We want our own servomotor for the main axes of our heavy six-axis robots, about 6,000 a year. The arms load presses and machine tools round the clock, and many of these motors will go out as spares. A fitter with a hoist and M8 eyebolts has to swap one on site, so keep it under 25 kg. It has to give 26 N m at standstill for as long as we like, 72 N m for 2 s, and 3,000 rpm with at least 14 N m still there. With the power off it must hold 35 N m.

It bolts to the arm on an IEC 60072 FF215 face: four 14 mm holes on a 215 circle, and a 180 j6 pilot, 4 high. The arm leaves 240 x 240 mm around the axis, 270 behind the face, and 145 up from the axis on the side where the cables come in. The reducer's pinion slides onto a 32 mm splined shaft end, 58 long, and an M12 screw pulls it up. You pick the tooth standard and we'll buy the pinion to match. It pushes sideways with 1,680 N, 40 mm ahead of the face, and up to 300 N along the shaft. Gear oil stands against the shaft there. Expect 40 °C air, dust and hosing, so IP65.

The arm's two cables end in M23 plugs, power and signal, and come from behind. The cabinet is fixed: a drive on 400 V mains with a 560 V link and 60 A for 2 s, a 24 V brake output, and inputs for a resolver at 7 V, 10 kHz and for a Pt1000. We're a motor works with our own winding and machining, but our hobs only cut 20 degree flanks.

## Design

**Torque from a square of 188**

The FF215 face sets the width. Its holes lie 76 mm off both centre lines, so a flange 188 square and 11 thick covers them, with at least 15 from their centres to the edge. I let the stator fill that square and cut the body back only at the four corners. That leaves 12.6 from each bolt's centre to the wall, enough for an M12 cap head of 18 beside the 2.5 blend.

The stator is then 170 outside and 105 in the bore. The rotor measures 103 over its magnets, and the iron is 75 long. At stall the gap carries 26 / (2π × 0.0515² × 0.075) = 21 kPa of shear, which I expect a closed, skin-cooled magnet motor to stand. An induction motor would manage about half, so it would want 150 of iron and come out near 317 long against the 270 allowed. A fan would help the heat, but it clogs in this dust. I use surface magnets and no fan.

Twelve teeth face ten poles, so every coil sits on its own tooth and the end windings stay short. At 3,000 rpm the field runs at 250 Hz, which calls for 0.35 sheet in M270-35A. Cogging repeats every 6 degrees (360 / 60), so I split the magnets into three rows, each turned 2 degrees from the next.

Each tooth carries 42 turns of 1.4 wire. Two coils lie in series and two such pairs in parallel, so a phase has the resistance of one coil: about 9.5 m of 1.54 mm² copper, or 0.11 ohm. I estimate 1.25 N m per ampere. Stall then takes 21 A, and 72 N m takes 58 A of the drive's 60 if the teeth don't saturate. The back-EMF at 3,000 rpm is about 225 V, and a 560 V link can make 396. Copper loss at stall is 3 × 21² × 0.11 = 146 W cold, and some 205 W hot.

That heat must reach the flange. The front housing is therefore one casting with flange, stator seat and front bearing seat. A separate flange plate would put a joint into both the heat path and the centring. The housing is shrunk onto the stack at 150 °C with 0.25 of interference. At 110 °C aluminium has outgrown steel by 0.145, which leaves 0.105. The loosest sheets (-0.06) in the widest H6 bore (+0.025) still keep 0.02. At the 133 °C I reckon for full speed, aluminium outgrows steel by 0.182, and those sheets come loose by 0.017.

**Shaft, bearings and the holding brake**

The pinion's 1,680 N acts 40 ahead of the face. The bearings' middles lie at 23 and 191 behind it, so the front one takes 1,680 × 231 / 168 = 2,310 N and the rear one 630 N. A 6208 with about 29 kN of capacity lasts (29 / 2.31)³ = 2,000 million turns, or 11,000 h at full load and full speed, and 16 times that at half of both. A 6206 at the rear is located both ways and takes the thrust. The 6208 floats against a wave washer, since the housing grows more than the shaft, and an O-ring in its seat keeps the outer ring from creeping.

The shaft is 42CrMo4, turned, with ground journals and a hardened seal track. It is weakest at its neck of 29: 1,680 N × 38 mm bends it at 27 MPa, and 72 N m adds 15 MPa of shear. A DIN 5480 spline has 30 degree flanks, which we can't hob, so the end gets JIS D 2001, 32 x 30 x 1, at 20 degrees. The pinion must be ordered to that.

For holding I buy a permanent-magnet brake, 41 N m, 120 across and 50 long. Behind the rear bearing it would be easier to reach, but the bearing would then have to slip over the hub's seat of 35, and its journal would grow from 30 to 40. I put it between rotor and rear bearing, where its hub also reaches into the bore of the connection ring and saves length. The price is that the rear housing must come off to change it. Its key carries 41 / 0.0175 = 2,340 N on 22 x 2.5 mm, or 43 MPa. A shim ahead of the rear bearing sets the 0.3 gap.

The rotor is 150 sheets of 0.5 in three packs on two opposite keys. At full speed each magnet pulls outward with 0.0192 × 0.0495 × 314² = 94 N, so a 0.3 glass band backs up the glue. That leaves 0.7 of running clearance.

**Wires across the joint**

The coils sit in the front housing and the receptacles on the rear one. Loose phase leads would have to be fed in while the housings close, right beside the brake's turning armature. Instead the coil ends are soldered to an FR4 connection ring that carries a keyed plug, and its socket sits in the rear housing. A dowel standing 15 out of the joint enters first; plug and socket meet only over the last 7.5.

From there 4 mm² leads run up through a hollow pad to the power receptacle. The resolver and brake leads and the earth pass a crescent opening in the bearing wall. Brake and resolver have latched plugs under the cover, so either unplugs without solder.

**Making and closing it**

Cut from a block, the front housing would start at 13.6 kg (188 × 188 × 143 mm) and end near 4. At 6,000 a year it pays to cast it. The corner lobes that carry the screws are some 20 thick, which suits A356 in a gravity die with risers. The rear housing goes the same way. The cover is a thin shell, 3.5 in its roof, and is pressure die-cast in A380. All seats that centre the rotor are turned from the joint side of each housing and held within 0.025. Sheets are stamped, end insulators moulded in PPS, and slot liners cut and folded from PET film.

The stator is wound and impregnated, then the hot housing goes on. The rotor is banded, magnetised and balanced, and the rear housing with bearing and brake body is pressed onto its shaft. That unit slides into the stator; the front bearing's 80 passes the 105 bore. Four M5 screws close the joint. The resolver is turned to zero through the open rear, then the cover goes on and the shaft seal goes in after it. For service it opens the same way; only the stator stays in its housing.

**Against the brief**

- 26 N m at stall in 40 °C air: to be tested. I estimate 104 °C at the housing. PET film and FR4 are both good for about 130 °C, so the slots and the connection ring are the thermal weak spots, and the Pt1000 trip must protect them. It feels only one phase, while another can stand at √2 × 21 = 30 A and make 137 of the 205 W; that phase's heat must be worked out, and the drive's limit set to it; a limit under 21 A would miss the 26 N m.
- 72 N m for 2 s: not shown until the current is worked out with saturation; above 60 A the coils need more turns. Then to be tested. The receptacle's contacts are rated 30 A, so the peak relies on the drive's I²t limit.
- 3,000 rpm with 14 N m: the voltage suffices, but lasting torque is missed by heat. Iron, magnets, seal and bearings lose some 240 W and the copper 205 × (14 / 26)² = 59 W, which puts the housing at 40 + 64 × 299 / 205 = 133 °C. Slot film, slot wedges and connection ring must go to dearer materials good for 155 °C, the shrink fit must be tighter, and brake, receptacles and the small latched plugs (now 125 °C) must be rated for that heat; then the torque is to be tested.
- Holding 35 N m: met cold, 41 by the brake's rating, but open when hot. Its magnets are some 12% weaker at 133 °C and pull with the square of that, so a cold 41 would shrink to 41 × 0.88² = 32. The brake must be ordered for 35 N m at that heat.
- Under 25 kg: met, 21.8.
- Room: met. 188 square, 216 across the two eyebolts while they are in, 242.7 behind the face with its label, 129.6 up to the receptacles' tops.
- FF215 face: holes met, pilot missed. The shrink fit closes the pilot by about 0.03, so it is turned to 180.03; but the fit's tolerances spread that by 0.017 and turning adds 0.025, while j6 allows 0.025 in all. It must be finish-turned after the shrink, and first articles must confirm j6.
- Shaft end: met, 58 long with M12. The 32 spline measures 31.8 over its tips and takes 36 of that length.
- 1,680 N across and 300 N along: strength met: tripled for notches, the neck's stresses make 112 MPa, and tempered 42CrMo4 endures over 300. The 6206 carries 0.56 × 630 + 1.8 × 480 = 1,220 N with the spring's 180, and outlasts the 6208. But 11,000 h is 15 months round the clock: the buyer must name duty and life, and the hot grease's life must be worked out.
- IP65: to be tested. Every joint within the motor has an O-ring, the shaft a lip seal, and all screw threads into the castings lie outside the seals or inside the closed room. The flange face has none: I must ask whether the arm keeps the gear oil in there.
- M23 plugs from behind and the cabinet's supplies: direction, voltages and sensor types met; the cables' pins have yet to be checked against our 6 and 12.
- M8 eyebolts: one thread on each side, but not yet safe to lift by. They sit behind the centre of mass, so the motor hangs shaft down and must be steadied level by hand or strap. Both threads must move to the front housing's upper corner lobes, above the centre of mass; the eyebolts then reach about 130 up, inside the 145.

One more trade-off: with every error one way the rotor may run 0.06 off the stator's axis, and 0.09 warm. That is under a tenth of the 1.0 magnetic gap, and I accept the extra ripple.

The model that follows doesn't have the changes above yet: the materials, fit and ratings (the brake's too) for full-speed heat, the pilot turned last, and the moved eyebolt threads. They hold up release, and so do the open sums and questions, a trial lift and the tests named above.

design.py (build123d, millimetres) builds the pieces and their assembly, and ends with product, the parts list, where each made piece names the folder of its shop programs. Its other words: bodies: what moves as one, the first standing still; joins: how the copies of a body hold; joints: a tree, each at 0 in the pose drawn; after: joints that move first; holds_by: the pair that keeps a setting, or hand, or load; flexible: thin and springy; stops: copies that meet at the end of a range; cables: drawn only; order: each copy with the way it comes from, and how far; show: about six seconds of the product at work; stands: false if it is held, hung or bolted down; mounted: what a wall, door or bench holds; part_of: the larger machine; yearly: how many are made in a year; spec: the ratings, loads, sizes and flows of such a product; drives: what moves each axis; tolerances: datums, sizes and fits that matter, by piece. Part 1 of 3:

FILE: design.py
"""Robot axis servomotor: 26 N m, 3000 rpm, with holding brake and resolver.

The motor's own frame has z along the shaft, from the mounting face toward the cover, and y toward the receptacles.
"""

import functools
import math

from build123d import *


# ---- Flange: IEC 60072 FF215
FLANGE, FLANGE_T, FLANGE_CLIP = 188, 11, 14.5
BOLT_CIRCLE, BOLT_HOLE = 215, 14
PILOT_D, PILOT_H, PILOT_WALL = 180, 4, 5
PILOT_TURNED = PILOT_D + 0.03  # it closes to 180 j6 as the housing shrinks onto the stator
STOCK, COVER_STOCK = 1.2, 0.5  # on the machined faces of the gravity castings, and of the die-cast cover
CLEARANCE = {3: 3.4, 4: 4.5, 5: 5.5}  # holes for screws

# ---- Housing
BODY_END, BODY_DRAFT, BODY_BLEND = 139, 0.5, 2.5
BODY_HALF, BODY_FLAT, BODY_TIP, BODY_NOTCH = 93.5, 55.2, (61, 90), 65
FRONT_WALL = (3, 9)
FRONT_HUB_D, FRONT_RIBS, RIB_T = 92, 8, 4
SEAL, SEAL_Z = (40, 62, 7), 2
FRONT_BEARING, FRONT_BEARING_Z = (40, 80, 18), 14
WAVE_WASHER, WAVE_HIGH = (69, 79.5, 0.8), 3
CREEP_GROOVE_Z, CREEP_GROOVE_DEEP = 21.5, 1.6  # an O-ring keeps the floating outer ring from creeping and knocking in the warm seat
WEB_BORE, SHOULDER_D, SHOULDER_L = 56, 166, 3
SPIGOT_D, SPIGOT_H, SPIGOT_BORE = 176, 8, 167
TIE_AT, TIE_DEPTH = (82, -52.5), (14, 17)  # thread, drill
FOOT_DOWEL, FOOT_DOWEL_AT, FOOT_DOWEL_GRIP = (4, 20), (-82, -52.5), 5  # it clocks the rear housing before the stator's plug meets its socket
FOOT_DOWEL_HOLES = (3.98, 4.1)  # reamed in the foot, drilled in the housing
DOWEL_DRILL, REAM_SHORT = 3.85, 0.6  # before the reamer

# ---- Rear housing
FOOT_END, REAR_END, REAR_DRAFT = 147, 222, 1.2
REAR_HALF, REAR_TIP, REAR_NOTCH, REAR_RADII = 69, 45.5, 48.5, (6, 10)  # at the cover
REAR_WALL, PAD_BLEND = 4.5, 1.5
FLARE, FLARE_END, FLARE_STEP = 3.5, 164, 1.5  # the wall swings out toward the foot, and ends in a low step
PAD_Y, PAD_END, PAD_HALF, PAD_SLOPE, PAD_SPREAD = 88, 189, 35.3, 8, 4
DIMPLE_AT, DIMPLE_D = (14, 81), 5
LUG_Z, LUG_W, LUG_X, LUG_DRAFT = 181, 20, 72.2, 0.8
LUG_DEPTH, LUG_BOSS = (15, 17), (19.6, 16)  # for the 13 long shank of an eyebolt DIN 580 M8
CHAMBER_HALF, CHAMBER_R = 29, 80.8
SHIELD = (183, 188)  # the bearing wall
REAR_BEARING = (30, 62, 16)
REAR_HUB_D, REAR_HUB_END, REAR_WEB_BORE = 73, 204, 48
CRESCENT = (46, 61, 64)  # radii and angle
RETAINER_R, BRAKE_SCREW_R, CLAMP_R = 38, 50, 33
BRAKE_PAD_BORE, BRAKE_PILOT_D, BRAKE_PILOT_H, BRAKE_PLAY = 88.8, 110, 2.5, 0.08
RETAINER_ANGLES, BRAKE_ANGLES = (90, 210, 330), (30, 150, 270)
REAR_RIB_END = 197
BRAKE_BOSS_END, EARTH_AT, EARTH_Z, EARTH_DEPTH = 192, (-52, 0), 199, (8, 10.5)

# ---- Cover
COVER_FACE, COVER_TOP, COVER_WALL = 231.5, 242.5, 3.5
CONE_R, CROWN_STEP = (58.5, 36), 0.8
PRY, PRY_R, PRY_ANGLES = (8, 10, 1.5), 66.2, (180, 270)  # notches for a screwdriver, on the far side and below
COVER_SCREW_AT, COVER_SCREW_DEPTH = (62, 40), (8.5, 11)
COVER_SPIGOT_D, COVER_SPIGOT_H, COVER_BORE = 131, 7, 124.6
COVER_LIP, COVER_BOSS_D, COVER_POCKET = 2.8, 9, 5.5
CORD, GROOVE_W, GROOVE_DEEP, GROOVE_SHIFT = 2, 2.8, 1.5, 0.3  # O-rings
PLAY, SEAT_PLAY = 0.12, 0.01  # of the cover's spigot, and of the outer rings in their seats, which are drawn in the middle of H6
FOOT_PLAY = 0.02  # of the rear housing's spigot, which centres the rear bearing
PINCH = 0.15  # the rear outer ring and the resolver's collar stand proud, so that retainer and clamps squeeze them

# ---- Receptacles: M23 x 1, angled, with a square flange
SOCKET_X, SOCKET_Z, SOCKET_Y, MOUTH_Z = 22.5, 162.5, 115, 203
SOCKET_FLANGE, SOCKET_FLANGE_T, SOCKET_HOLES, SOCKET_BORE = 26, 3, 19.8, 17
ELBOW_D, ELBOW_END, BARREL_D, INSERT_D = 25.5, 186, 23, 19.5
PIN_CIRCLES, POWER_PIN_D, SIGNAL_PIN_D = (2.3, 5.8), 2, 1  # radii, diameters
SOCKET_WAY, SOCKET_SCREW_DEPTH, SOCKET_SEAL = 19, (5.9, 6.8), (19.5, 1.5)

# ---- Labels
LABEL_T, RATING_LABEL, RATING_LABEL_Z, WARNING_SIDE = 0.2, (68, 32), 99, 28.5

# ---- Stator
STATOR_D, STATOR_BORE, SHRINK = 170, 105, 0.25  # the housing goes on at 150 C; at 110 C in service 0.1 of the grip is left
SHEET_T, SHEETS, STACK_Z = 0.35, 214, 38  # nothing stands behind the stack, so it may come out 0.5 longer or shorter
STACK = SHEETS * SHEET_T
STACK_END = STACK_Z + STACK
TEETH, TOOTH_W, SLOT_FLOOR, SLOT_ROOF, SLOT_MOUTH = 12, 15, 75.4, 55, 3.6
PITCH = 360 / TEETH
PEG_CIRCLE, PEG_HOLE = 160.6, 3
PEG = (2.8, 2, 2.5)  # along the circle, across it, high: flattened, so that the insulator's shrinkage may vary
DOWEL, DOWEL_ANGLE, DOWEL_PLAY = (4, 30), 30, 0.1  # at the mouth of the stator's seat, where it guides the stack by its notch
DOWEL_SUNK, DOWEL_Z = 0.7, 99.5  # its centre lies inside the housing's wall, which holds it
LINER_T, LINER_OVER, LINER_LIP, LINER_R = 0.35, 2, 2, 0.65  # the lips end so far from the slot's middle, and lap the wedge by 4
WEDGE = (12.4, 0.8)
SEPARATOR_W, SEPARATOR_OVER = 21.45, 10
FIRST_TOOTH = 1  # of the first pair of coils
COPPER_D, WIRE_D = 1.4, 1.5  # IEC 60317 grade 2: bare, and over the enamel
WIRE_PITCH, LAYERS, ROWS, COIL_OUTER = 1.58, 4, 11, 74.2
COIL_R = TOOTH_W / 2 + LINER_T + WIRE_D / 2 + 0.02
INSULATOR_D, INSULATOR_WALL, INSULATOR_H = 164.6, 1.8, 17
POST_TOP = LINER_OVER + COIL_R - WIRE_D / 2
RING_D, RING_BORE, RING_T = 163, 112, 2.4
RING_SCREW_R, RING_SCREW_HOLE, RING_BOSS_D, RING_PILOT = 78.5, 2.4, 5, (1.9, 6.5)
RING_Z = STACK_END + INSULATOR_H
TAIL_HOLE, CONTACT_HOLE = 1.7, 2.8
SENSOR_R, SENSOR_ANGLE, SENSOR_D, SENSOR_L = 66, 45, 5.5, 20
SENSOR_HOLE = SENSOR_D + 0.1

# ---- Inner plugs
MATE_Y, MATE_POLES, MATE_SIGNALS = 67.5, {"U": -14, "V": -3, "W": 8}, (15, 19)  # the stator's blind-mate pair: its row, and the poles along it
MATE_PLUG, MATE_SOCKET, MATE_PLAY, MATE_SPARE = (44, 8, 10.7), (48, 11, 15.5), 0.3, 1  # long, wide, high; play across, and left in depth
MATE_MOUTH_Z, MATE_PIN_D, MATE_SLEEVE_D = 135.5, 3.6, 5
MATE_SEAT_Z, MATE_SEAT_W, MATE_EAR_AT, EAR_T, EAR_DEPTH = 144, 8, (35, 69.5), 2, (7, 9)
MINI_PITCH, MINI_T, MINI_SOCKET_L, MINI_NOSE, MINI_BACK = 3, 8.5, 14, 7, 7  # the latched two-row plugs of brake and resolver
BRAKE_SOCKET_Y, BRAKE_SOCKET_L = 51, 18
RESOLVER_SOCKET_AT, RESOLVER_EAR_AT = (53.5, -3), (43, 0)

# ---- Leads: over the insulation
POWER_LEAD_D, BRAKE_LEAD_D, SIGNAL_LEAD_D = 3.2, 1.5, 1.1  # 4, 0.5 and 0.25 mm2
LEAD_BEND = 3.2  # radius, in diameters

# ---- Rotor
POLES, MAGNET_ROWS, SKEW = 10, 3, 2
CORE_D, CORE_BORE, CORE_HOLES, CORE_HOLE_D, NIB = 95, 45, 70, 12, (3, 1)
CORE_SHEET_T, CORE_SHEETS = 0.5, 150
CORE_L = CORE_SHEETS * CORE_SHEET_T
CORE_END = STACK_Z + CORE_L
CORE_KEY, CORE_KEY_DEPTHS, ROW_TURN = (8, 7, 80), (4, 3.3), 108  # DIN 6885 A, two opposite each other; depths in shaft and sheet
MAGNET_T, MAGNET_W, BAND_T, GLUE = 4, 25.4, 0.3, 0.04
MAGNET_L, ROW_SHEETS = CORE_L / MAGNET_ROWS, CORE_SHEETS // MAGNET_ROWS
BALANCE_D, BALANCE_T, BALANCE_HOLES, BALANCE_HOLE_D = 100, 4, 84, 5
BALANCE_BORE = CORE_BORE - 0.03  # tighter than the sheets, since aluminium outgrows the shaft

# ---- Brake and resolver
BRAKE_D, BRAKE_Z, BRAKE_END, BRAKE_BORE, BRAKE_GAP = 120, 126, 176, 35, 0.3
BRAKE_HUB_L, POLE_Z, ARMATURE_T, BRAKE_THREAD = 35, 146, 7, 11
COIL_ROOM, COIL_OUTLET_D = (39, 52, POLE_Z + 1.5, POLE_Z + 17), 4
SHIM = (30, 42, 0.5)  # between the shaft's shoulder and the rear bearing: chosen from 0.2 to 0.8, it sets the brake's gap
SPACER, SPACER_EDGE = (17.1, 38), 0.3  # through it the resolver's nut clamps the rear bearing and the shim
KEY, KEY_DEPTH, KEY_PLAY = (10, 8, 32), 5, 0.04  # DIN 6885 A
RETAINER_T, RETAINER_D, RETAINER_BORE, RETAINER_EAR, RETAINER_THREAD = 4, 70, 53, 11, 4
RESOLVER_D, RESOLVER_Z, RESOLVER_L, RESOLVER_BORE = 52, 204, 24, 17
RESOLVER_COLLAR, RESOLVER_SEAT_Z, RESOLVER_BOSS_D, RESOLVER_WINDING = (57, 2), 210, 63, (17, 23)
CLAMP, CLAMP_DEPTH = (11, 10, 2.5), (6.5, 8.5)
CLAMP_Z = RESOLVER_SEAT_Z + RESOLVER_COLLAR[1]

# ---- Earth lug
LUG_T, LUG_L, LUG_TUBE, EARTH_TURN = 1.6, 14, 4.8, 75
EARTH_SPOT_D, EARTH_WASHER = 16, (4.3, 9, 0.5)  # DIN 137, pressed flat

# ---- Shaft
SHAFT_END_L, SHAFT_TAIL = 58, 237
SPLINE_D, SPLINE_TEETH, SPLINE_MODULE, SPLINE_ANGLE, SPLINE_SHIFT = 32, 30, 1, 20, 0.8
SPLINE_L, SPLINE_BACKLASH, NECK_D = 36, 0.03, 29
SHAFT_END_D = SPLINE_D - 0.2 * SPLINE_MODULE
CENTRE_THREAD, CENTRE_DEPTH, CENTRE_HOLE = 12, (24, 30), 5  # DIN 332
COLLAR_D, STEP_D, TAIL_THREAD = 49, 42, 16
CORE_PRESS, HUB_PRESS, BEARING_PRESS, SLIDE_FIT = 0.06, 0.05, 0.016, 0.02  # the brake hub's seat is r6, for a bore H7
CIRCLIP = (1.75, 37.5, 1.85, 6, 4.4, 2.5, 5, 5.6)  # DIN 471 40: thickness, groove, slot, lug, width, plier hole, lug width, gap
RELIEF_D, RELIEF_W = 29.4, 1.6  # the rear journal ends in a groove, so that the shim lies flat on its shoulder
FRONT_BEARING_END = FRONT_BEARING_Z + FRONT_BEARING[2]
REAR_BEARING_END = SHIELD[0] + REAR_BEARING[2]
SPACER_L = RESOLVER_Z - REAR_BEARING_END
JOURNALS = [d / 2 for d in (FRONT_BEARING[0] + BEARING_PRESS, CORE_BORE + CORE_PRESS, BRAKE_BORE + HUB_PRESS, REAR_BEARING[0] + BEARING_PRESS, RESOLVER_BORE - SLIDE_FIT)]
KEY_Z, CORE_KEY_Z = BRAKE_Z + BRAKE_HUB_L / 2, STACK_Z + CORE_L / 2
CIRCLIP_Z = FRONT_BEARING_Z - CIRCLIP[2]
SHIM_Z = SHIELD[0] - SHIM[2]

UP = (Align.CENTER, Align.CENTER, Align.MIN)
DOWN = (Align.CENTER, Align.CENTER, Align.MAX)


def tan(angle):
    return math.tan(math.radians(angle))


def polar(r, angle):
    return r * math.cos(math.radians(angle)), r * math.sin(math.radians(angle))


def pinwheel(x, y):
    """The point and its three quarter turns."""
    return [(x, y), (-y, x), (-x, -y), (y, -x)]


def at(z, points):
    return [(x, y, z) for x, y in points]


def half_section(points):
    """A face in the XZ plane through (radius, z) points; a third number rounds that corner."""
    with BuildSketch(Plane.XZ) as section:
        Polygon(*[p[:2] for p in points], align=None)
        for p in points:
            if len(p) == 3:
                fillet(section.vertices().sort_by_distance((p[0], p[1], 0))[0], p[2])
    return section.sketch


def cross(corner, grow=0.0):
    """An outline of four arms; corner runs from the flat to the diagonal, as (x, y, radius)."""
    quarter = [*corner, *[(y, x, r) for x, y, r in corner[-2::-1]]]
    points = [(*pinwheel(x, y)[k], r) for k in range(4) for x, y, r in quarter]
    with BuildSketch() as outline:
        Polygon(*[p[:2] for p in points], align=None)
        for x, y, r in points:
            fillet(outline.vertices().sort_by_distance((x, y, 0))[0], r)
        if grow:
            offset(amount=grow)
    return outline.sketch


def body_outline(z):
    corner = [(BODY_HALF, BODY_FLAT, 2.5), (BODY_TIP[1], BODY_TIP[0], 5), (BODY_NOTCH, BODY_NOTCH, 7)]
    return cross(corner, -(z - FLANGE_T) * tan(BODY_DRAFT))


def rear_outline(z, wall=0.0):
    corner = [(REAR_HALF, REAR_TIP, REAR_RADII[0]), (REAR_NOTCH, REAR_NOTCH, REAR_RADII[1])]
    return cross(corner, (REAR_END - z) * tan(REAR_DRAFT) - wall)


def tapped_hole(d, pitch, depths):
    """A blind thread that goes down from z = 0, with its tap drill."""
    thread, drill = depths
    r = round(d - pitch + 0.01, 1) / 2
    with BuildPart() as hole:
        revolve(half_section([(0, 1), (d / 2, 1), (d / 2, -thread), (r, -thread), (r, -drill), (0, -drill - r / tan(70))]), Axis.Z)
    return hole.part


def drilled_hole(d, depth, point=140):
    """A hole whose full diameter ends at z = 0, above the drill's point."""
    with BuildPart() as hole:
        revolve(half_section([(0, depth), (d / 2, depth), (d / 2, 0), (0, -d / 2 / tan(point / 2))]), Axis.Z)
    return hole.part


BOLT_HOLES = [polar(BOLT_CIRCLE / 2, 45 + 90 * k) for k in range(4)]
TIE_HOLES = pinwheel(*TIE_AT)
COVER_HOLES = pinwheel(*COVER_SCREW_AT)
RETAINER_HOLES = [polar(RETAINER_R, a) for a in RETAINER_ANGLES]
BRAKE_HOLES = [polar(BRAKE_SCREW_R, a) for a in BRAKE_ANGLES]
CLAMP_HOLES = [polar(CLAMP_R, a) for a in BRAKE_ANGLES]
SOCKET_CORNERS = pinwheel(SOCKET_HOLES / 2, SOCKET_HOLES / 2)
PEGS = [polar(PEG_CIRCLE / 2, 90 * k) for k in range(4)]
RING_SCREWS = pinwheel(*polar(RING_SCREW_R, PITCH))
DOWEL_AT = polar(STATOR_D / 2 + DOWEL_SUNK, DOWEL_ANGLE)
FOOT_DOWEL_Z = BODY_END + FOOT_DOWEL_GRIP - FOOT_DOWEL[1]
MATE_EARS = [(side * MATE_EAR_AT[0], MATE_EAR_AT[1]) for side in (-1, 1)]
PHASE_PADS = {phase: (x, MATE_Y) for phase, x in MATE_POLES.items()}
POWER_SEAT, SIGNAL_SEAT = [Plane((x, PAD_Y, SOCKET_Z), x_dir=(0, 0, 1), z_dir=(0, 1, 0)) for x in (-SOCKET_X, SOCKET_X)]
LUG_SIDES = [Plane((side * LUG_X, 0, LUG_Z), x_dir=(0, 0, 1), z_dir=(side, 0, 0)) for side in (1, -1)]
LUG_FACES = [Plane(side.origin, z_dir=side.z_dir + Vector(0, 0, tan(LUG_DRAFT))) for side in LUG_SIDES]


# ---------------------------------------------------------------- castings


def relief_blends():
    """The blends between the flange and the body's four corner reliefs."""
    with BuildPart() as blends:
        with Locations((0, 0, FLANGE_T)):
            Box(2 * FLANGE, 2 * FLANGE, 1, align=DOWN)
        with BuildSketch(Plane.XY.offset(FLANGE_T)):
            add(body_outline(FLANGE_T))
        extrude(amount=2 * BODY_BLEND, taper=BODY_DRAFT)
        fillet(blends.faces().filter_by(lambda face: face.inner_wires())[0].inner_wires()[0].edges(), BODY_BLEND)
        with BuildSketch(Plane.XY.offset(FLANGE_T - 0.5)) as border:
            Rectangle(2 * BODY_HALF - 1, 2 * BODY_HALF - 1)
            chamfer(border.vertices(), FLANGE_CLIP + 2)
        extrude(amount=BODY_BLEND + 1, taper=1, mode=Mode.INTERSECT)
    return blends.part


@functools.cache
def housing_casting():
    seat, seal, hub = FRONT_BEARING[1] / 2, SEAL[1] / 2, FRONT_HUB_D / 2
    pilot, room = PILOT_D / 2, STATOR_D / 2 - STOCK
    web = (SEAL_Z + SEAL[2], FRONT_BEARING_Z - WAVE_HIGH)
    hub_end = FRONT_BEARING_END - 1
    with BuildPart() as casting:
        with BuildSketch(Plane.XY.offset(-STOCK)) as flange:
            Rectangle(FLANGE + 0.2, FLANGE + 0.2)
            chamfer(flange.vertices(), FLANGE_CLIP)
            fillet(flange.vertices(), 3)
        extrude(amount=FLANGE_T + STOCK, taper=1)
        with BuildSketch(Plane.XY.offset(FLANGE_T)):
            add(body_outline(FLANGE_T))
        extrude(amount=BODY_END + STOCK - FLANGE_T, taper=BODY_DRAFT)
        add(relief_blends())
        with Locations((0, 0, -STOCK)):
            Cone(pilot + STOCK, pilot + STOCK + 0.2, PILOT_H, align=DOWN)
        # the room for stator and front bearing, and the dish inside the pilot
        revolve(half_section([
            (0, -6), (pilot - PILOT_WALL + 0.5, -6), (pilot - PILOT_WALL - 0.5, FRONT_WALL[0], 2), (seal + 6, FRONT_WALL[0], 1.5),
            (seal + 5.5, -STOCK), (seal - STOCK, -STOCK), (seal - STOCK - 0.3, web[0] - STOCK), (WEB_BORE / 2 - STOCK, web[0] - STOCK),
            (WEB_BORE / 2 - STOCK - 0.2, web[1] + STOCK), (seat - STOCK - 0.6, web[1] + STOCK), (seat - STOCK, hub_end + STOCK),
            (hub, hub_end + STOCK), (hub + 1, FRONT_WALL[1], 3), (room - 2.4, FRONT_WALL[1], 3),
            (room, BODY_END + 2), (0, BODY_END + 2)]), Axis.Z, mode=Mode.SUBTRACT)
        with BuildSketch(Plane.XY.offset(FRONT_WALL[1] - 1)):
            with PolarLocations((hub + room) / 2, FRONT_RIBS):
                Rectangle(room - hub + 2, RIB_T + 0.6)
        extrude(amount=10, taper=3)
        with Locations(at(-STOCK, BOLT_HOLES)):
            Cone(BOLT_HOLE / 2 - STOCK - 0.5, BOLT_HOLE / 2 - STOCK, FLANGE_T + STOCK, align=UP, mode=Mode.SUBTRACT)
    return casting.part


def housing_bore():
    """The turned inside, as (radius, z) from the rear face to the web."""
    spigot, stator, seat = SPIGOT_D / 2, STATOR_D / 2, (FRONT_BEARING[1] + SEAT_PLAY) / 2
    foot, hub_end, floor = BODY_END - SPIGOT_H - 0.5, FRONT_BEARING_END - 1, FRONT_BEARING_Z - WAVE_HIGH
    return ([(spigot + 0.5, BODY_END), (spigot, BODY_END - 1.5), (spigot, foot), (stator + 1, foot), (stator, foot - 2), (stator, STACK_Z),
             (SHOULDER_D / 2, STACK_Z), (SHOULDER_D / 2, STACK_Z - SHOULDER_L)],
            [(seat + 0.5, hub_end), (seat, hub_end - 1), (seat, floor), (WEB_BORE / 2, floor)])


def make_housing():
    large, small = housing_bore()
    seal, pilot = SEAL[1] / 2, PILOT_TURNED / 2
    with BuildPart() as housing:
        add(housing_casting())
        revolve(half_section([
            (0, -9), (FLANGE, -9), (FLANGE, 0), (pilot, 0), (pilot, 0.5 - PILOT_H), (pilot - 0.5, -PILOT_H), (seal + 10, -PILOT_H), (seal + 10, 0),
            (seal + 0.4, 0), (seal, 1), (seal, SEAL_Z + SEAL[2]), (WEB_BORE / 2, SEAL_Z + SEAL[2]), *small[::-1], (FRONT_HUB_D / 2 + 3, small[0][1]),
            (FRONT_HUB_D / 2 + 3, large[-1][1]), *large[::-1], (FLANGE, BODY_END), (FLANGE, BODY_END + 2), (0, BODY_END + 2)]), Axis.Z, mode=Mode.SUBTRACT)
        with Locations((0, 0, CREEP_GROOVE_Z)):
            Cylinder(FRONT_BEARING[1] / 2 + CREEP_GROOVE_DEEP, GROOVE_W, align=UP, mode=Mode.SUBTRACT)
        with Locations((*FOOT_DOWEL_AT, FOOT_DOWEL_Z - 1)):
            add(drilled_hole(FOOT_DOWEL_HOLES[1], FOOT_DOWEL[1]), mode=Mode.SUBTRACT)
        with Locations(Location((*DOWEL_AT, DOWEL_Z), DOWEL_ANGLE)):
            add(drilled_hole(DOWEL[0], BODY_END - DOWEL_Z, 118), mode=Mode.SUBTRACT)
        with Locations(at(0, BOLT_HOLES)):
            Cylinder(BOLT_HOLE / 2, FLANGE_T, align=UP, mode=Mode.SUBTRACT)
        with Locations(at(BODY_END, TIE_HOLES)):
            add(tapped_hole(5, 0.8, TIE_DEPTH), mode=Mode.SUBTRACT)
    return housing.part


def receptacle_pad():
    """The pad as cast: its top has stock and rises toward the foot, its flanks lean, spread and blend into the wall."""
    low, start = REAR_HALF - 4, FOOT_END - 2
    lean, spread = (PAD_Y - low) * tan(PAD_SLOPE), (PAD_END - start) * tan(PAD_SPREAD)
    with BuildPart() as pad:
        with BuildSketch(Plane((0, low, 0), x_dir=(0, 0, 1), z_dir=(0, 1, 0))) as base:
            Polygon((start - 4, -PAD_HALF - spread - lean - 0.3), (PAD_END + lean, -PAD_HALF - lean), (PAD_END + lean, PAD_HALF + lean),
                    (start - 4, PAD_HALF + spread + lean + 0.3), align=None)
            fillet(base.vertices().group_by(Axis.X)[-1], 2.5 + lean)
        extrude(amount=PAD_Y - low + 3, taper=PAD_SLOPE)
        split(bisect_by=Plane.XY.offset(start), keep=Keep.TOP)
        split(bisect_by=Plane((0, PAD_Y + STOCK - 0.2, PAD_END), z_dir=(0, 1, tan(1))), keep=Keep.BOTTOM)
        with BuildSketch(Plane.XY.offset(start)):
            add(rear_outline(start, 0.02))
        extrude(amount=REAR_END - start, taper=REAR_DRAFT)
        fillet(pad.edges(Select.NEW).filter_by(lambda edge: edge.center().Z > FOOT_END), PAD_BLEND)
    return pad.part


@functools.cache
def rear_housing_casting():
    face, nose, floor = BODY_END - STOCK, BODY_END - SPIGOT_H - STOCK, BODY_END + 2
    seat, hub, cup = REAR_BEARING[1] / 2, REAR_HUB_D / 2, COVER_SPIGOT_D / 2 - STOCK
    resolver, boss = RESOLVER_D / 2, RESOLVER_BOSS_D / 2
    with BuildPart() as casting:
        with BuildSketch(Plane.XY.offset(face)):
            add(body_outline(BODY_END))
        extrude(amount=FOOT_END - face, taper=1)
        fillet(casting.faces().sort_by(Axis.Z)[-1].edges(), 0.8)
        step = FOOT_END + FLARE_STEP
        for levels in (((FOOT_END, FLARE + 0.3), (step, FLARE)), ((step, FLARE), ((step + FLARE_END) / 2, FLARE / 4), (FLARE_END, 0))):
            for z, out in levels:
                with BuildSketch(Plane.XY.offset(z)):
                    add(rear_outline(z, -out))
            loft()
        with BuildSketch(Plane.XY.offset(FLARE_END)):
            add(rear_outline(FLARE_END))
        extrude(amount=REAR_END + STOCK - FLARE_END, taper=REAR_DRAFT)
        add(receptacle_pad())
        with BuildSketch(Plane.XY.offset(face)):
            Circle(SPIGOT_D / 2 + STOCK + 0.2)
        extrude(amount=nose - face, taper=1.5)
        # side lugs, for the lifting eyes
        for side, top in zip(LUG_SIDES, LUG_FACES):
            with BuildPart(mode=Mode.PRIVATE) as lug:
                with BuildSketch(side.offset(-5)) as plan:
                    Circle(LUG_W / 2 + 1)
                    Polygon((0, -LUG_W / 2 - 1), (0, LUG_W / 2 + 1), (floor - LUG_Z, LUG_W / 2 + 1.7), (floor - LUG_Z, -LUG_W / 2 - 1.7), align=None)
                extrude(amount=7, taper=11)
                split(bisect_by=top, keep=Keep.BOTTOM)
            add(lug.part)
        # the brake's room, and the lead chamber under the pad
        with BuildPart(mode=Mode.SUBTRACT) as room:
            with BuildSketch(Plane.XY.offset(nose)):
                Circle(SPIGOT_BORE / 2 + 0.4)
            extrude(amount=floor - nose, taper=2.2)
            with BuildSketch(Plane.XY.offset(floor)) as mouth:
                add(rear_outline(floor, REAR_WALL))
                with BuildSketch() as chamber:
                    Rectangle(2 * CHAMBER_HALF + 2, PAD_Y, align=(Align.CENTER, Align.MIN))
                    Circle(CHAMBER_R, mode=Mode.INTERSECT)
                    fillet(chamber.vertices().group_by(Axis.Y)[-1], 4)
                fillet([v for v in mouth.vertices() if abs(abs(v.X) - CHAMBER_HALF - 1) < 0.01 and 0 < v.Y < REAR_HALF - 1], 2)
            extrude(amount=SHIELD[0] - STOCK - floor, taper=1.5)
            fillet(room.faces().sort_by(Axis.Z)[-1].edges(), 1.2)
        # the resolver's room round the bearing hub
        revolve(half_section([
            (0, floor), (seat - STOCK + 1, floor), (seat - STOCK, SHIELD[0] - STOCK), (seat - STOCK - 0.5, REAR_BEARING_END - STOCK),
            (REAR_WEB_BORE / 2 - STOCK - 0.2, REAR_BEARING_END - STOCK), (REAR_WEB_BORE / 2 - STOCK, RESOLVER_Z + STOCK), (resolver - STOCK - 0.3, RESOLVER_Z + STOCK),
            (resolver - STOCK, CLAMP_Z + STOCK), (boss, CLAMP_Z + STOCK), (boss + 0.4, REAR_HUB_END), (hub - 0.3, REAR_HUB_END),
            (hub + 0.4, SHIELD[1], 1.5), (cup - 1, SHIELD[1], 2), (cup, REAR_END + 2), (0, REAR_END + 2)]), Axis.Z, mode=Mode.SUBTRACT)
        with BuildSketch(Plane.XY.offset(SHIELD[1] - 1)):
            for angle in (0, *BRAKE_ANGLES, *RETAINER_ANGLES[1:]):
                with Locations(Location(polar((hub + cup) / 2, angle), angle)):
                    Rectangle(cup - hub + 2, RIB_T + 0.6)
            with Locations(BRAKE_HOLES):
                Circle(6, mode=Mode.SUBTRACT)
        extrude(amount=REAR_RIB_END - SHIELD[1] + 1, taper=3)
        for places, r, top in ((RETAINER_HOLES, 5, REAR_HUB_END), (BRAKE_HOLES, 6.6, BRAKE_BOSS_END), ([EARTH_AT], 5, EARTH_Z + STOCK),
                               ([RESOLVER_EAR_AT], 3.6, REAR_RIB_END)):
            with Locations(at(SHIELD[1] - 1, places)):
                Cone(r + 0.6, r, top - SHIELD[1] + 1, align=UP)
        with Locations(at(SHIELD[1] - 1, [polar(CLAMP_R + 1, a) for a in BRAKE_ANGLES])):
            Cone(4.2, 3.8, CLAMP_Z + STOCK - SHIELD[1] + 1, align=UP)
        with Locations(at(SHIELD[0], [polar(BRAKE_SCREW_R + 1.8, a) for a in BRAKE_ANGLES])):  # the brake's pads, with the rim that pilots it
            Cone(6.8, 7.2, SHIELD[0] - BRAKE_END + BRAKE_PILOT_H, align=DOWN)
        with BuildSketch(Plane.XY.offset(SHIELD[0])):  # bosses that keep the lugs' threads blind
            with Locations([(side * (REAR_HALF - 9), 0) for side in (1, -1)]):
                RectangleRounded(*LUG_BOSS, 3)
        extrude(amount=BRAKE_END - BRAKE_PILOT_H - SHIELD[0], taper=3)
        with BuildSketch(Plane.XY.offset(SHIELD[1] + 0.5)):
            SlotArc(CenterArc((0, 0), sum(CRESCENT[:2]) / 2, 90 - CRESCENT[2] / 2, CRESCENT[2], mode=Mode.PRIVATE), CRESCENT[1] - CRESCENT[0])
        extrude(amount=SHIELD[0] - SHIELD[1] - 2, taper=3, mode=Mode.SUBTRACT)
        with Locations((*DIMPLE_AT, PAD_END - 1.5)):
            Cone(DIMPLE_D / 2 - 0.3, DIMPLE_D / 2 + 0.2, 5, align=UP, mode=Mode.SUBTRACT)
    return casting.part


def spigot(d, face, height, play=PLAY):
    """A spigot with its lead-in and O-ring groove, as (radius, z) from its nose to the face."""
    r, nose, groove = (d - play) / 2, face - height, face - height / 2 + GROOVE_SHIFT
    return [(r - 0.5, nose), (r, nose + 1), (r, groove - GROOVE_W / 2), (d / 2 - GROOVE_DEEP, groove - GROOVE_W / 2),
            (d / 2 - GROOVE_DEEP, groove + GROOVE_W / 2), (r, groove + GROOVE_W / 2), (r, face)]


def rear_hub_bores():
    """The turned seats, as (radius, z): the brake's and the bearing's from the front, the resolver's and the cover's from the rear."""
    seat, resolver, cup = (REAR_BEARING[1] + SEAT_PLAY) / 2, RESOLVER_D / 2 + 0.02, COVER_SPIGOT_D / 2
    pilot, rim, pads, face = (BRAKE_PILOT_D + BRAKE_PLAY) / 2, BRAKE_END - BRAKE_PILOT_H, BRAKE_PAD_BORE / 2, SHIELD[0] + PINCH
    return ([(pilot + 0.5, rim), (pilot, rim + 0.8), (pilot, BRAKE_END), (pads, BRAKE_END), (pads, face),
             (seat + 0.5, face), (seat, face + 1), (seat, REAR_BEARING_END), (REAR_WEB_BORE / 2, REAR_BEARING_END)],
            [(RESOLVER_COLLAR[0] / 2 + 0.2, CLAMP_Z - PINCH), (RESOLVER_COLLAR[0] / 2 + 0.2, RESOLVER_SEAT_Z), (resolver + 0.4, RESOLVER_SEAT_Z),
             (resolver, RESOLVER_SEAT_Z - 0.6), (resolver, RESOLVER_Z - 0.5), (REAR_WEB_BORE / 2, RESOLVER_Z - 0.5)],
            [(cup + 0.5, REAR_END), (cup, REAR_END - 1.5), (cup, REAR_END - COVER_SPIGOT_H - 0.5)])


def make_rear_housing():
    bearing, resolver, cup = rear_hub_bores()
    nose = BODY_END - SPIGOT_H
    with BuildPart() as housing:
        add(rear_housing_casting())
        revolve(half_section([
            (0, nose - 2), (FLANGE, nose - 2), (FLANGE, BODY_END), *spigot(SPIGOT_D, BODY_END, SPIGOT_H, FOOT_PLAY)[::-1], (bearing[0][0], nose),
            *bearing, *resolver[::-1], (CLAMP_R + 7, resolver[0][1]), (CLAMP_R + 7, cup[-1][1]), *cup[::-1],
            (FLANGE, REAR_END), (FLANGE, REAR_END + 2), (0, REAR_END + 2)]), Axis.Z, mode=Mode.SUBTRACT)
        with Locations(at(nose, TIE_HOLES)):
            Cylinder(CLEARANCE[5] / 2, FOOT_END - nose, align=UP, mode=Mode.SUBTRACT)
        for places, d, top in ((BRAKE_HOLES, CLEARANCE[5], BRAKE_BOSS_END), (RETAINER_HOLES, CLEARANCE[4], REAR_HUB_END)):
            with Locations(at(top, places)):
                Cylinder(d / 2, top - BRAKE_END, align=DOWN, mode=Mode.SUBTRACT)
        with Locations(at(REAR_END, COVER_HOLES)):
            add(tapped_hole(4, 0.7, COVER_SCREW_DEPTH), mode=Mode.SUBTRACT)
        with Locations(at(resolver[0][1], CLAMP_HOLES)):
            add(tapped_hole(3, 0.5, CLAMP_DEPTH), mode=Mode.SUBTRACT)
        with Locations((*EARTH_AT, EARTH_Z)):  # faced to bare metal
            Cylinder(EARTH_SPOT_D / 2, 2 * STOCK, align=UP, mode=Mode.SUBTRACT)
            add(tapped_hole(4, 0.7, EARTH_DEPTH), mode=Mode.SUBTRACT)
        with Locations(*LUG_FACES):  # square to the drafted face, so that the eyebolt's collar lies flat
            add(tapped_hole(8, 1.25, LUG_DEPTH), mode=Mode.SUBTRACT)
        with Locations(Plane((*FOOT_DOWEL_AT, BODY_END + FOOT_DOWEL_GRIP), z_dir=(0, 0, -1))):
            Cylinder(FOOT_DOWEL_HOLES[0] / 2, FOOT_DOWEL_GRIP, align=UP, mode=Mode.SUBTRACT)
            with Locations((0, 0, -REAM_SHORT)):
                add(drilled_hole(DOWEL_DRILL, 1), mode=Mode.SUBTRACT)
        # the seat of the stator's socket, and the threads for both inner sockets
        with BuildSketch(Plane.XY.offset(MATE_SEAT_Z)):
            with Locations((0, MATE_EAR_AT[1])):
                SlotCenterToCenter(2 * MATE_EAR_AT[0], MATE_SEAT_W)
        extrude(amount=BODY_END - MATE_SEAT_Z, mode=Mode.SUBTRACT)
        with Locations(*[Plane(p, z_dir=(0, 0, -1)) for p in at(MATE_SEAT_Z, MATE_EARS)], (*RESOLVER_EAR_AT, REAR_RIB_END)):
            add(tapped_hole(3, 0.5, EAR_DEPTH), mode=Mode.SUBTRACT)
        # the pad's face, with a way for the leads and four threads for each receptacle
        with Locations((0, PAD_Y, FOOT_END + 1)):
            Box(FLANGE, 3, PAD_END - FOOT_END + 2, align=(Align.CENTER, Align.MIN, Align.MIN), mode=Mode.SUBTRACT)
        with Locations(POWER_SEAT, SIGNAL_SEAT):
            Cylinder(SOCKET_BORE / 2, SOCKET_WAY, align=DOWN, mode=Mode.SUBTRACT)
            with Locations(SOCKET_CORNERS):
                add(tapped_hole(3, 0.5, SOCKET_SCREW_DEPTH), mode=Mode.SUBTRACT)
    return housing.part


def corner_pocket(outline, ring_d, boss_at, boss_d, depth):
    """A pocket on z = 0 in the first quadrant: what an outline leaves outside a ring and a screw's boss."""
    with BuildPart() as pocket:
        with BuildSketch() as plan:
            add(outline)
            Rectangle(FLANGE, FLANGE, align=Align.MIN, mode=Mode.INTERSECT)
            Circle(ring_d / 2, mode=Mode.SUBTRACT)
            with Locations(pinwheel(*boss_at)):
                Circle(boss_d / 2, mode=Mode.SUBTRACT)
            edges = plan.face().outer_wire().order_edges()
            tips = [b @ 0 for a, b in zip([edges[-1], *edges], edges) if (a % 1).get_angle(b % 0) > 5]
            fillet([plan.vertices().sort_by_distance(tip)[0] for tip in tips], 1.1)
        extrude(amount=depth, taper=3)
    return pocket.part


def cover_room():
    """The hollow under the cone, and the pockets that thin the corners."""
    nose, bore = REAR_END - COVER_SPIGOT_H - COVER_STOCK, COVER_BORE / 2
    with BuildPart() as room:
        revolve(half_section([(0, nose), (bore + 0.3, nose), (bore - 0.1, COVER_FACE - COVER_WALL, 1.5), (CONE_R[0] - 1, COVER_FACE - COVER_WALL, 3),
                              (CONE_R[1] - 1, COVER_TOP - COVER_WALL, 3), (0, COVER_TOP - COVER_WALL)]), Axis.Z)
        with Locations((0, 0, REAR_END - COVER_STOCK)), PolarLocations(0, 4):
            add(corner_pocket(rear_outline(REAR_END, COVER_LIP), COVER_SPIGOT_D + 1.6, COVER_SCREW_AT, COVER_BOSS_D, COVER_POCKET + COVER_STOCK))
        with Locations(at(REAR_END - COVER_STOCK, COVER_HOLES)):
            Cone(1.9, 1.5, COVER_FACE - REAR_END + COVER_STOCK, align=UP)
    return room.part


@functools.cache
def cover_casting():
    face, nose = REAR_END - COVER_STOCK, REAR_END - COVER_SPIGOT_H - COVER_STOCK
    with BuildPart() as casting:
        with BuildSketch(Plane.XY.offset(face)):
            add(rear_outline(REAR_END))
        extrude(amount=COVER_FACE - face, taper=REAR_DRAFT)
        fillet(casting.faces().sort_by(Axis.Z)[-1].edges(), 0.8)
        revolve(half_section([(0, COVER_FACE - 1), (CONE_R[0] + 5, COVER_FACE - 1), (CONE_R[0] + 5, COVER_FACE), (CONE_R[0], COVER_FACE, 8),
                              (CONE_R[1] + 1, COVER_TOP - CROWN_STEP, 0.6), (CONE_R[1] + 0.4, COVER_TOP, 1), (0, COVER_TOP)]), Axis.Z)
        with BuildSketch(Plane.XY.offset(face)):
            Circle(COVER_SPIGOT_D / 2 + COVER_STOCK + 0.2)
        extrude(amount=nose - face, taper=1.5)
        add(cover_room(), mode=Mode.SUBTRACT)
    return casting.part


def make_cover():
    nose = REAR_END - COVER_SPIGOT_H
    with BuildPart() as cover:
        add(cover_casting())
        revolve(half_section([(0, nose - 2), (FLANGE, nose - 2), (FLANGE, REAR_END), *spigot(COVER_SPIGOT_D, REAR_END, COVER_SPIGOT_H)[::-1], (0, nose)]),
                Axis.Z, mode=Mode.SUBTRACT)
        with Locations(at(REAR_END, COVER_HOLES)):
            Cylinder(CLEARANCE[4] / 2, COVER_FACE - REAR_END, align=UP, mode=Mode.SUBTRACT)
        with BuildSketch(Plane.XY.offset(REAR_END)):
            with Locations([Location(polar(PRY_R + PRY[1] / 2, angle), angle + 90) for angle in PRY_ANGLES]):
                SlotCenterToCenter(*PRY[:2])
        extrude(amount=PRY[2], mode=Mode.SUBTRACT)
    return cover.part


# ---------------------------------------------------------------- receptacles and labels
# A receptacle stands on z = 0, and its mouth looks along +x.

SOCKET_RISE = SOCKET_Y - PAD_Y
MOUTH, THROAT = MOUTH_Z - SOCKET_Z, ELBOW_END - SOCKET_Z
THROAT_PLANE = Plane((THROAT, 0, SOCKET_RISE), x_dir=(0, 1, 0), z_dir=(1, 0, 0))
POWER_PINS = [(0, 0), *[polar(PIN_CIRCLES[1], 72 * k) for k in range(5)]]
SIGNAL_PINS = [*[polar(PIN_CIRCLES[0], 90 + 120 * k) for k in range(3)], *[polar(PIN_CIRCLES[1], 10 + 40 * k) for k in range(9)]]


def make_elbow():
    r, ridge = ELBOW_D / 2, ELBOW_D / 2 + 1.5
    with BuildPart() as elbow:
        with BuildSketch(THROAT_PLANE):
            Circle(r)
            with Locations((0, ridge - 5)):
                Circle(5)
            make_hull()
        extrude(amount=-THROAT - r - 1)
        with BuildSketch():
            Circle(r)
            Rectangle(THROAT, 2 * r + 1, align=(Align.MIN, Align.CENTER))
        extrude(amount=SOCKET_RISE + ridge + 1, mode=Mode.INTERSECT)
        Cylinder(r, SOCKET_RISE, align=UP)
        with Locations((0, 0, 11)):  # the swivel's seam
            Torus(r, 0.35, mode=Mode.SUBTRACT)
        with BuildSketch():
            RectangleRounded(SOCKET_FLANGE, SOCKET_FLANGE, 3)
        extrude(amount=SOCKET_FLANGE_T + 4)
        with Locations(SOCKET_CORNERS):
            Cylinder(3.2 / 2, SOCKET_FLANGE_T, align=UP, mode=Mode.SUBTRACT)
        with BuildSketch(Plane.XY.offset(SOCKET_FLANGE_T)):  # room for the screws' heads
            with PolarLocations(SOCKET_HOLES / math.sqrt(2) + 5, 4, 45):
                SlotCenterToCenter(10, 5.9)
        extrude(amount=12, mode=Mode.SUBTRACT)
        bore, cord = SOCKET_SEAL
        revolve(half_section([(bore / 2, 0), (bore / 2 + 1.4 * cord, 0), (bore / 2 + 1.4 * cord, 0.78 * cord), (bore / 2, 0.78 * cord)]), Axis.Z, mode=Mode.SUBTRACT)
        Cylinder(SOCKET_BORE / 2, SOCKET_RISE, align=UP, mode=Mode.SUBTRACT)
        with Locations((0, 0, SOCKET_RISE)):
            Sphere(INSERT_D / 2 + 0.5, mode=Mode.SUBTRACT)
        with Locations(THROAT_PLANE):
            Cylinder(INSERT_D / 2, THROAT, align=DOWN, mode=Mode.SUBTRACT)
        with Locations((-8.5, 0, SOCKET_RISE + ridge + 0.3)):  # the swivel's locking screw, sunk in a low collar
            Cylinder(3.3, 2.2, align=DOWN)
            Cylinder(1.8, 1.8, align=DOWN, mode=Mode.SUBTRACT)
    return elbow.part


def barrel(nose):
    """The barrel with the plug's thread M23 x 1, from the elbow along z; nose is its plain end."""
    r, length = BARREL_D / 2, MOUTH - THROAT
    with BuildPart() as part:
        revolve(half_section([
            (INSERT_D / 2, 0), (r + 1.7, 0), (r + 1.7, 1.6), (r + 0.9, 1.8), (r + 0.9, 3.2), (r - 0.5, 3.4), (r - 0.5, 4.6), (r, 5),
            (r, length - nose - 0.5), (r - 0.5, length - nose), (r - 0.5, length - 0.3), (r - 0.8, length), (INSERT_D / 2 + 0.4, length),
            (INSERT_D / 2 + 0.4, 5), (INSERT_D / 2, 5)]), Axis.Z)
    return part.part


def insert(pins, pin_d, face, collar):
    """The contact carrier, with its face and the rim of its collar at those heights."""
    with BuildPart() as part:
        Cylinder(INSERT_D / 2, 5, align=UP)
        with Locations((0, 0, 5)):
            Cylinder(INSERT_D / 2 + 0.4, collar - 5, align=UP)
        with Locations((0, 0, face)):
            Cylinder(INSERT_D / 2 - 0.5, collar, align=UP, mode=Mode.SUBTRACT)
        with Locations(Location((0, INSERT_D / 2 - 0.7, face))):  # the key
            Box(1.8, 1.4, collar - face, align=UP)
        with Locations(pins):
            Cylinder(pin_d / 2, face, align=UP, mode=Mode.SUBTRACT)
    return part.part


def pin(d, length):
    with BuildPart() as part:
        revolve(half_section([(0, -3), (0.9 * d, -3), (0.9 * d, 0), (d / 2, 0), (d / 2, length, 0.4 * d), (0, length)]), Axis.Z)
    return part.part


def make_power_barrel():
    return barrel(4)


def make_signal_barrel():
    return barrel(0.8)


def make_power_insert():
    return insert(POWER_PINS, POWER_PIN_D, 9, MOUTH - THROAT)


def make_signal_insert():
    return insert(SIGNAL_PINS, SIGNAL_PIN_D, 6, MOUTH - THROAT - 2)


def make_power_pin():
    return pin(POWER_PIN_D, MOUTH - THROAT - 0.8)


def make_signal_pin():
    return pin(SIGNAL_PIN_D, 12)


def make_receptacle_o_ring():
    bore, cord = SOCKET_SEAL
    with BuildPart() as ring:
        Torus((bore + cord) / 2, cord / 2)
    return ring.part


def make_rating_label():
    with BuildPart() as label:
        with BuildSketch():
            RectangleRounded(*RATING_LABEL, 1.5)
        extrude(amount=LABEL_T)
    return label.part


def make_warning_label():
    with BuildPart() as label:
        with BuildSketch() as plan:
            RegularPolygon(WARNING_SIDE / math.sqrt(3), 3, rotation=90)
            fillet(plan.vertices(), 1.8)
        extrude(amount=LABEL_T)
    return label.part


# ---------------------------------------------------------------- screws and seals


def cap_screw(d, length, head, key):
    """ISO 4762."""
    with BuildPart() as screw:
        revolve(half_section([(0, -length), (0.4 * d, -length), (d / 2, 0.1 * d - length), (d / 2, 0), (head / 2, 0), (head / 2, 0.9 * d),
                              (0.45 * head, d), (0, d)]), Axis.Z)
        with BuildSketch(Plane.XY.offset(d)):
            RegularPolygon(key / 2, 6, major_radius=False)
        extrude(amount=-0.55 * d, mode=Mode.SUBTRACT)
    return screw.part


def pan_screw(d, length, head, high):
    """ISO 7045."""
    with BuildPart() as screw:
        revolve(half_section([(0, -length), (0.39 * d, -length), (d / 2, 0.12 * d - length), (d / 2, 0), (head / 2, 0), (head / 2, high, 0.55 * high),
                              (0, high)]), Axis.Z)
        with BuildSketch(Plane.XY.offset(high)):
            Rectangle(0.55 * head, 0.25 * d)
            Rectangle(0.25 * d, 0.55 * head)
        extrude(amount=-0.6 * high, mode=Mode.SUBTRACT)
    return screw.part


def make_housing_screw():
    return cap_screw(5, 20, 8.5, 4)


def make_cover_screw():
    return pan_screw(4, 16, 8, 3.1)


def make_receptacle_screw():
    return cap_screw(3, 8, 5.5, 2.5)


def make_brake_screw():
    return cap_screw(5, 25, 8.5, 4)


def make_retainer_screw():
    return cap_screw(4, 25, 7, 3)


def make_clamp_screw():
    return cap_screw(3, 8, 5.5, 2.5)


def make_socket_screw():
    return cap_screw(3, 8, 5.5, 2.5)


def make_ring_screw():
    """Thread-forming, with a pan head."""
    d, length, head, high = 2.2, 8, 4.2, 1.8
    with BuildPart() as screw:
        revolve(half_section([(0, -length), (0.2, -length), (d / 2, 0.8 * d - length), (d / 2, 0), (head / 2, 0), (head / 2, high, 0.45 * high), (0, high)]), Axis.Z)
        with BuildSketch(Plane.XY.offset(high)):
            Rectangle(0.55 * head, 0.25 * d)
            Rectangle(0.25 * d, 0.55 * head)
        extrude(amount=-0.6 * high, mode=Mode.SUBTRACT)
    return screw.part


def dowel(d, length):
    """ISO 2338."""
    with BuildPart() as part:
        Cylinder(d / 2, length, align=UP)
        chamfer(part.edges().filter_by(GeomType.CIRCLE), 0.1 * d)
    return part.part


def make_foot_dowel():
    return dowel(*FOOT_DOWEL)


def make_earth_screw():
    return cap_screw(4, 8, 7, 3)


def o_ring(spigot_d):
    with BuildPart() as ring:
        Torus(spigot_d / 2 - GROOVE_DEEP + CORD / 2, CORD / 2)
    return ring.part


def make_housing_o_ring():
    return o_ring(SPIGOT_D)


def make_cover_o_ring():
    return o_ring(COVER_SPIGOT_D)


def make_bearing_o_ring():
    with BuildPart() as ring:
        Torus(FRONT_BEARING[1] / 2 + CREEP_GROOVE_DEEP - CORD / 2, CORD / 2)
    return ring.part


def make_shaft_seal():
    """DIN 3760 type A; its open side, toward the gear oil, is at +z."""
    r, h, w = SEAL[0] / 2, (SEAL[1] - SEAL[0]) / 2, SEAL[2]
    case = [(0.93, 0), (1, 0.1), (1, 0.9), (0.93, 1), (0.76, 1), (0.72, 0.95), (0.72, 0.28)]
    lip = [(0.3, 0.28), (0.25, 0.42), (0.3, 0.56), (0.3, 0.76), (0.36, 0.8), (0.36, 0.88), (0.3, 0.95), (0.23, 0.95), (0, 0.72), (0.2, 0.28), (0.22, 0)]
    with BuildPart() as seal:
        revolve(half_section([*[(r + a * h, b * w) for a, b in case], *[(r + a * w, b * w) for a, b in lip]]), Axis.Z)
        with Locations((0, 0, 0.66 * w)):  # the garter spring
            Torus(r + 0.34 * w, 0.07 * w)
    return seal.part

# ---------------------------------------------------------------- stator
# A tooth lies along +x; its slot follows half a pitch later.


def slot_corners(inset=0.0, roof=SLOT_ROOF):
    """A slot about +x, from one end of its roof over the floor to the other; inset moves flanks and floor inward."""
    c, s = polar(1, PITCH / 2)
    flank, floor = TOOTH_W / 2 + inset, SLOT_FLOOR - inset
    side = [(roof, (roof * s - flank) / c), (floor * c + flank * s, floor * s - flank * c)]
    return [*[(x, -y) for x, y in side], (floor / c, 0), *side[::-1]]


@functools.cache
def slots():
    with BuildSketch() as one:
        Polygon(*slot_corners(), align=None)
        fillet(one.vertices().filter_by(lambda v: v.X > SLOT_ROOF + 1), LINER_R + LINER_T)
        fillet(one.vertices().filter_by(lambda v: v.X < SLOT_ROOF + 1), 0.3)
        with Locations((STATOR_BORE / 2 + 1, 0)):
            Rectangle(6, SLOT_MOUTH)
    with BuildSketch() as all_slots:
        with PolarLocations(0, TEETH, PITCH / 2):
            add(one.sketch)
    return all_slots.sketch


def make_stator_sheet():
    with BuildPart() as sheet:
        with BuildSketch():
            Circle((STATOR_D + SHRINK) / 2)
            Circle(STATOR_BORE / 2, mode=Mode.SUBTRACT)
            add(slots(), mode=Mode.SUBTRACT)
            with Locations(PEGS):
                Circle(PEG_HOLE / 2, mode=Mode.SUBTRACT)
            with Locations(DOWEL_AT):
                Circle((DOWEL[0] + DOWEL_PLAY) / 2, mode=Mode.SUBTRACT)
        extrude(amount=SHEET_T)
    return sheet.part


def make_stator_dowel():
    return dowel(*DOWEL)


def liner_corners(inset=0.0):
    """A face of the liner, from one lip's end round the slot to the other's."""
    roof = SLOT_ROOF + inset
    return [(roof, -LINER_LIP), *slot_corners(inset, roof), (roof, LINER_LIP)]


def make_slot_liner():
    """A folded film that lines floor and flanks, turns in under the teeth's tips, and stands out at both ends of the stack."""
    inner, outer = liner_corners(LINER_T), liner_corners()
    with BuildPart() as liner:
        with BuildSketch(Plane.XY.offset(-LINER_OVER)) as film:
            Polygon(*outer, *inner[::-1], align=None)
            for corners, radius in ((outer, LINER_R + LINER_T), (inner, LINER_R)):
                fillet([film.vertices().sort_by_distance((*p, 0))[0] for p in corners[1:-1]], radius)
        extrude(amount=STACK + 2 * LINER_OVER)
    return liner.part


def make_slot_wedge():
    with BuildPart() as wedge:
        with Locations((0, 0, -LINER_OVER)):
            Box(WEDGE[1], WEDGE[0], STACK + 2 * LINER_OVER, align=(Align.MIN, Align.CENTER, Align.MIN))
    return wedge.part


def make_phase_separator():
    """A strip of the liners' film that stands between the coils of two phases, from the wedge to the slot's floor."""
    with BuildPart() as strip:
        Box(SEPARATOR_W, STACK + 2 * SEPARATOR_OVER, LINER_T, align=(Align.MIN, Align.CENTER, Align.MIN))
    return strip.part


@functools.cache
def boss_hollows():
    with BuildPart() as hollows:
        with Locations(RING_SCREWS):
            Cone(1.4, 1.2, INSULATOR_H / 2, align=UP)
    return hollows.part


@functools.cache
def post_hollow():
    with BuildPart() as hollow:
        with BuildSketch():
            with Locations(((SLOT_ROOF + SLOT_FLOOR) / 2, 0)):
                Rectangle(SLOT_FLOOR - SLOT_ROOF, TOOTH_W)
        extrude(amount=POST_TOP, taper=1)
        with BuildSketch(Plane.YZ):
            with Locations((0, -1)):
                Ellipse(TOOTH_W / 2 - INSULATOR_WALL + 0.3, POST_TOP - INSULATOR_WALL + 1)
        extrude(amount=STATOR_D, mode=Mode.INTERSECT)
    return hollow.part


def make_end_insulator():
    """A plate in the sheet's outline, with a hollow winding post on each tooth, between an inner and an outer fence."""
    inner, r, wall = STATOR_BORE / 2 + 0.3, TOOTH_W / 2, INSULATOR_WALL
    with BuildPart(mode=Mode.PRIVATE) as post:
        with BuildSketch(Plane.YZ.offset(inner + 0.6)):
            with Locations((0, POST_TOP - r)):
                Circle(r)
            Rectangle(TOOTH_W, POST_TOP - r, align=(Align.CENTER, Align.MIN))
            split(bisect_by=Plane.XZ, keep=Keep.BOTTOM)
        extrude(amount=SLOT_FLOOR + 1 - inner - 0.6)
    with BuildPart() as insulator:
        with BuildSketch():
            Circle(INSULATOR_D / 2)
            Circle(inner, mode=Mode.SUBTRACT)
            add(slots(), mode=Mode.SUBTRACT)
        extrude(amount=wall)
        revolve(half_section([(inner, wall), (SLOT_ROOF - 0.15, wall), (SLOT_ROOF - 0.45, INSULATOR_H - 0.5), (inner + 0.3, INSULATOR_H - 0.5)]), Axis.Z)
        with BuildSketch(Plane.XY.offset(INSULATOR_H)):
            with PolarLocations(STATOR_BORE / 2 + 1, TEETH, PITCH / 2):
                Rectangle(4, SLOT_MOUTH + 0.6)
        extrude(amount=wall - INSULATOR_H, taper=1, mode=Mode.SUBTRACT)
        with BuildSketch(Plane.XY.offset(wall)):
            with PolarLocations(SLOT_FLOOR + 1.15, TEETH):
                Rectangle(2.2, 30)
        extrude(amount=INSULATOR_H - wall, taper=1)
        with PolarLocations(0, TEETH):
            add(post.part)
            add(post_hollow(), mode=Mode.SUBTRACT)
        with Locations(at(wall, RING_SCREWS)):  # bosses for the connection ring
            Cone(RING_BOSS_D / 2, RING_BOSS_D / 2 - 0.2, INSULATOR_H - wall, align=UP)
        with Locations(at(INSULATOR_H, RING_SCREWS)):
            Cone(RING_PILOT[0] / 2 - 0.06, RING_PILOT[0] / 2, RING_PILOT[1], align=DOWN, mode=Mode.SUBTRACT)
        add(boss_hollows(), mode=Mode.SUBTRACT)
        with BuildSketch():
            with PolarLocations(PEG_CIRCLE / 2, len(PEGS)):
                SlotOverall(*PEG[:2], rotation=90)
        extrude(amount=-PEG[2], taper=2)
    return insulator.part


TAIL_END = STACK + INSULATOR_H + RING_T + 1
TAILS = [(COIL_OUTER, COIL_R), (COIL_OUTER, -COIL_R - (LAYERS - 1) * WIRE_PITCH)]  # start, finish


def coil_path():
    """The wire's centre line. It steps one row in each front bow, and climbs a layer in a jog inside the slot."""
    front, rear, jog = -LINER_OVER, STACK + LINER_OVER, 6
    row, here = 0, Vector(*TAILS[0], TAIL_END)
    with BuildLine() as wire:
        for layer in range(LAYERS):
            r, step = COIL_R + layer * WIRE_PITCH, -1 if layer % 2 else 1
            if layer:
                top = Vector(here.X, here.Y, STACK / 2 + jog)
                Line(here, top)
                bend = TangentArc(top, top + (0, WIRE_PITCH / 2, -jog), tangent=(0, 0, -1))
                here = TangentArc(bend @ 1, top + (0, WIRE_PITCH, -2 * jog), tangent=bend % 1) @ 1
            last = ROWS if step > 0 else 1 if layer < LAYERS - 1 else 0
            while row != last:
                row += step
                x = COIL_OUTER - row * WIRE_PITCH
                Line(here, (here.X, r, front))
                TangentArc((here.X, r, front), (x, -r, front), tangent=(0, 0, -1))
                Line((x, -r, front), (x, -r, rear if row else TAIL_END))
                if row:
                    here = TangentArc((x, -r, rear), (x, r, rear), tangent=(0, 0, 1)) @ 1
    return wire.wire()


def make_coil():
    with BuildPart() as coil:
        with BuildSketch(Plane((*TAILS[0], TAIL_END))):
            Circle(WIRE_D / 2)
        sweep(path=coil_path())
    return coil.part


TAIL_PADS = [[tuple(Vector(*tail).rotate(Axis.Z, PITCH * k))[:2] for tail in TAILS] for k in range(TEETH)]
SENSOR_AT = polar(SENSOR_R, SENSOR_ANGLE)


def make_connection_ring():
    with BuildPart() as ring:
        with BuildSketch():
            Circle(RING_D / 2)
            Circle(RING_BORE / 2, mode=Mode.SUBTRACT)
            for places, d in (([p for pair in TAIL_PADS for p in pair], TAIL_HOLE), (list(PHASE_PADS.values()), CONTACT_HOLE),
                              ([SENSOR_AT], SENSOR_HOLE), (RING_SCREWS, RING_SCREW_HOLE)):
                with Locations(places):
                    Circle(d / 2, mode=Mode.SUBTRACT)
        extrude(amount=RING_T)
    return ring.part


def make_temperature_sensor():
    with BuildPart() as sensor:
        revolve(half_section([(0, -SENSOR_L + 1), (SENSOR_D / 2, -SENSOR_L + 1, 2), (SENSOR_D / 2, 0), (SENSOR_D / 2 + 0.8, 0), (SENSOR_D / 2 + 0.8, 1), (0, 1)]), Axis.Z)
    return sensor.part


# ---------------------------------------------------------------- inner plugs
# The stator's pair closes as the rear housing goes on. Its contacts float 0.5 in their bodies; the two fine ones are not drawn

MATE_PINS = [(x, 0) for x in MATE_POLES.values()]
MATE_FLOOR = RING_Z + RING_T + MATE_PLUG[2] + MATE_SPARE - MATE_MOUTH_Z


def keyed_outline(length, width, grow=0.0):
    """A plug's section: one clipped corner lets it in one way round only."""
    with BuildSketch() as outline:
        Rectangle(length + 2 * grow, width + 2 * grow)
        chamfer(outline.vertices().sort_by_distance((length, width))[0], width / 4)
    return outline.sketch
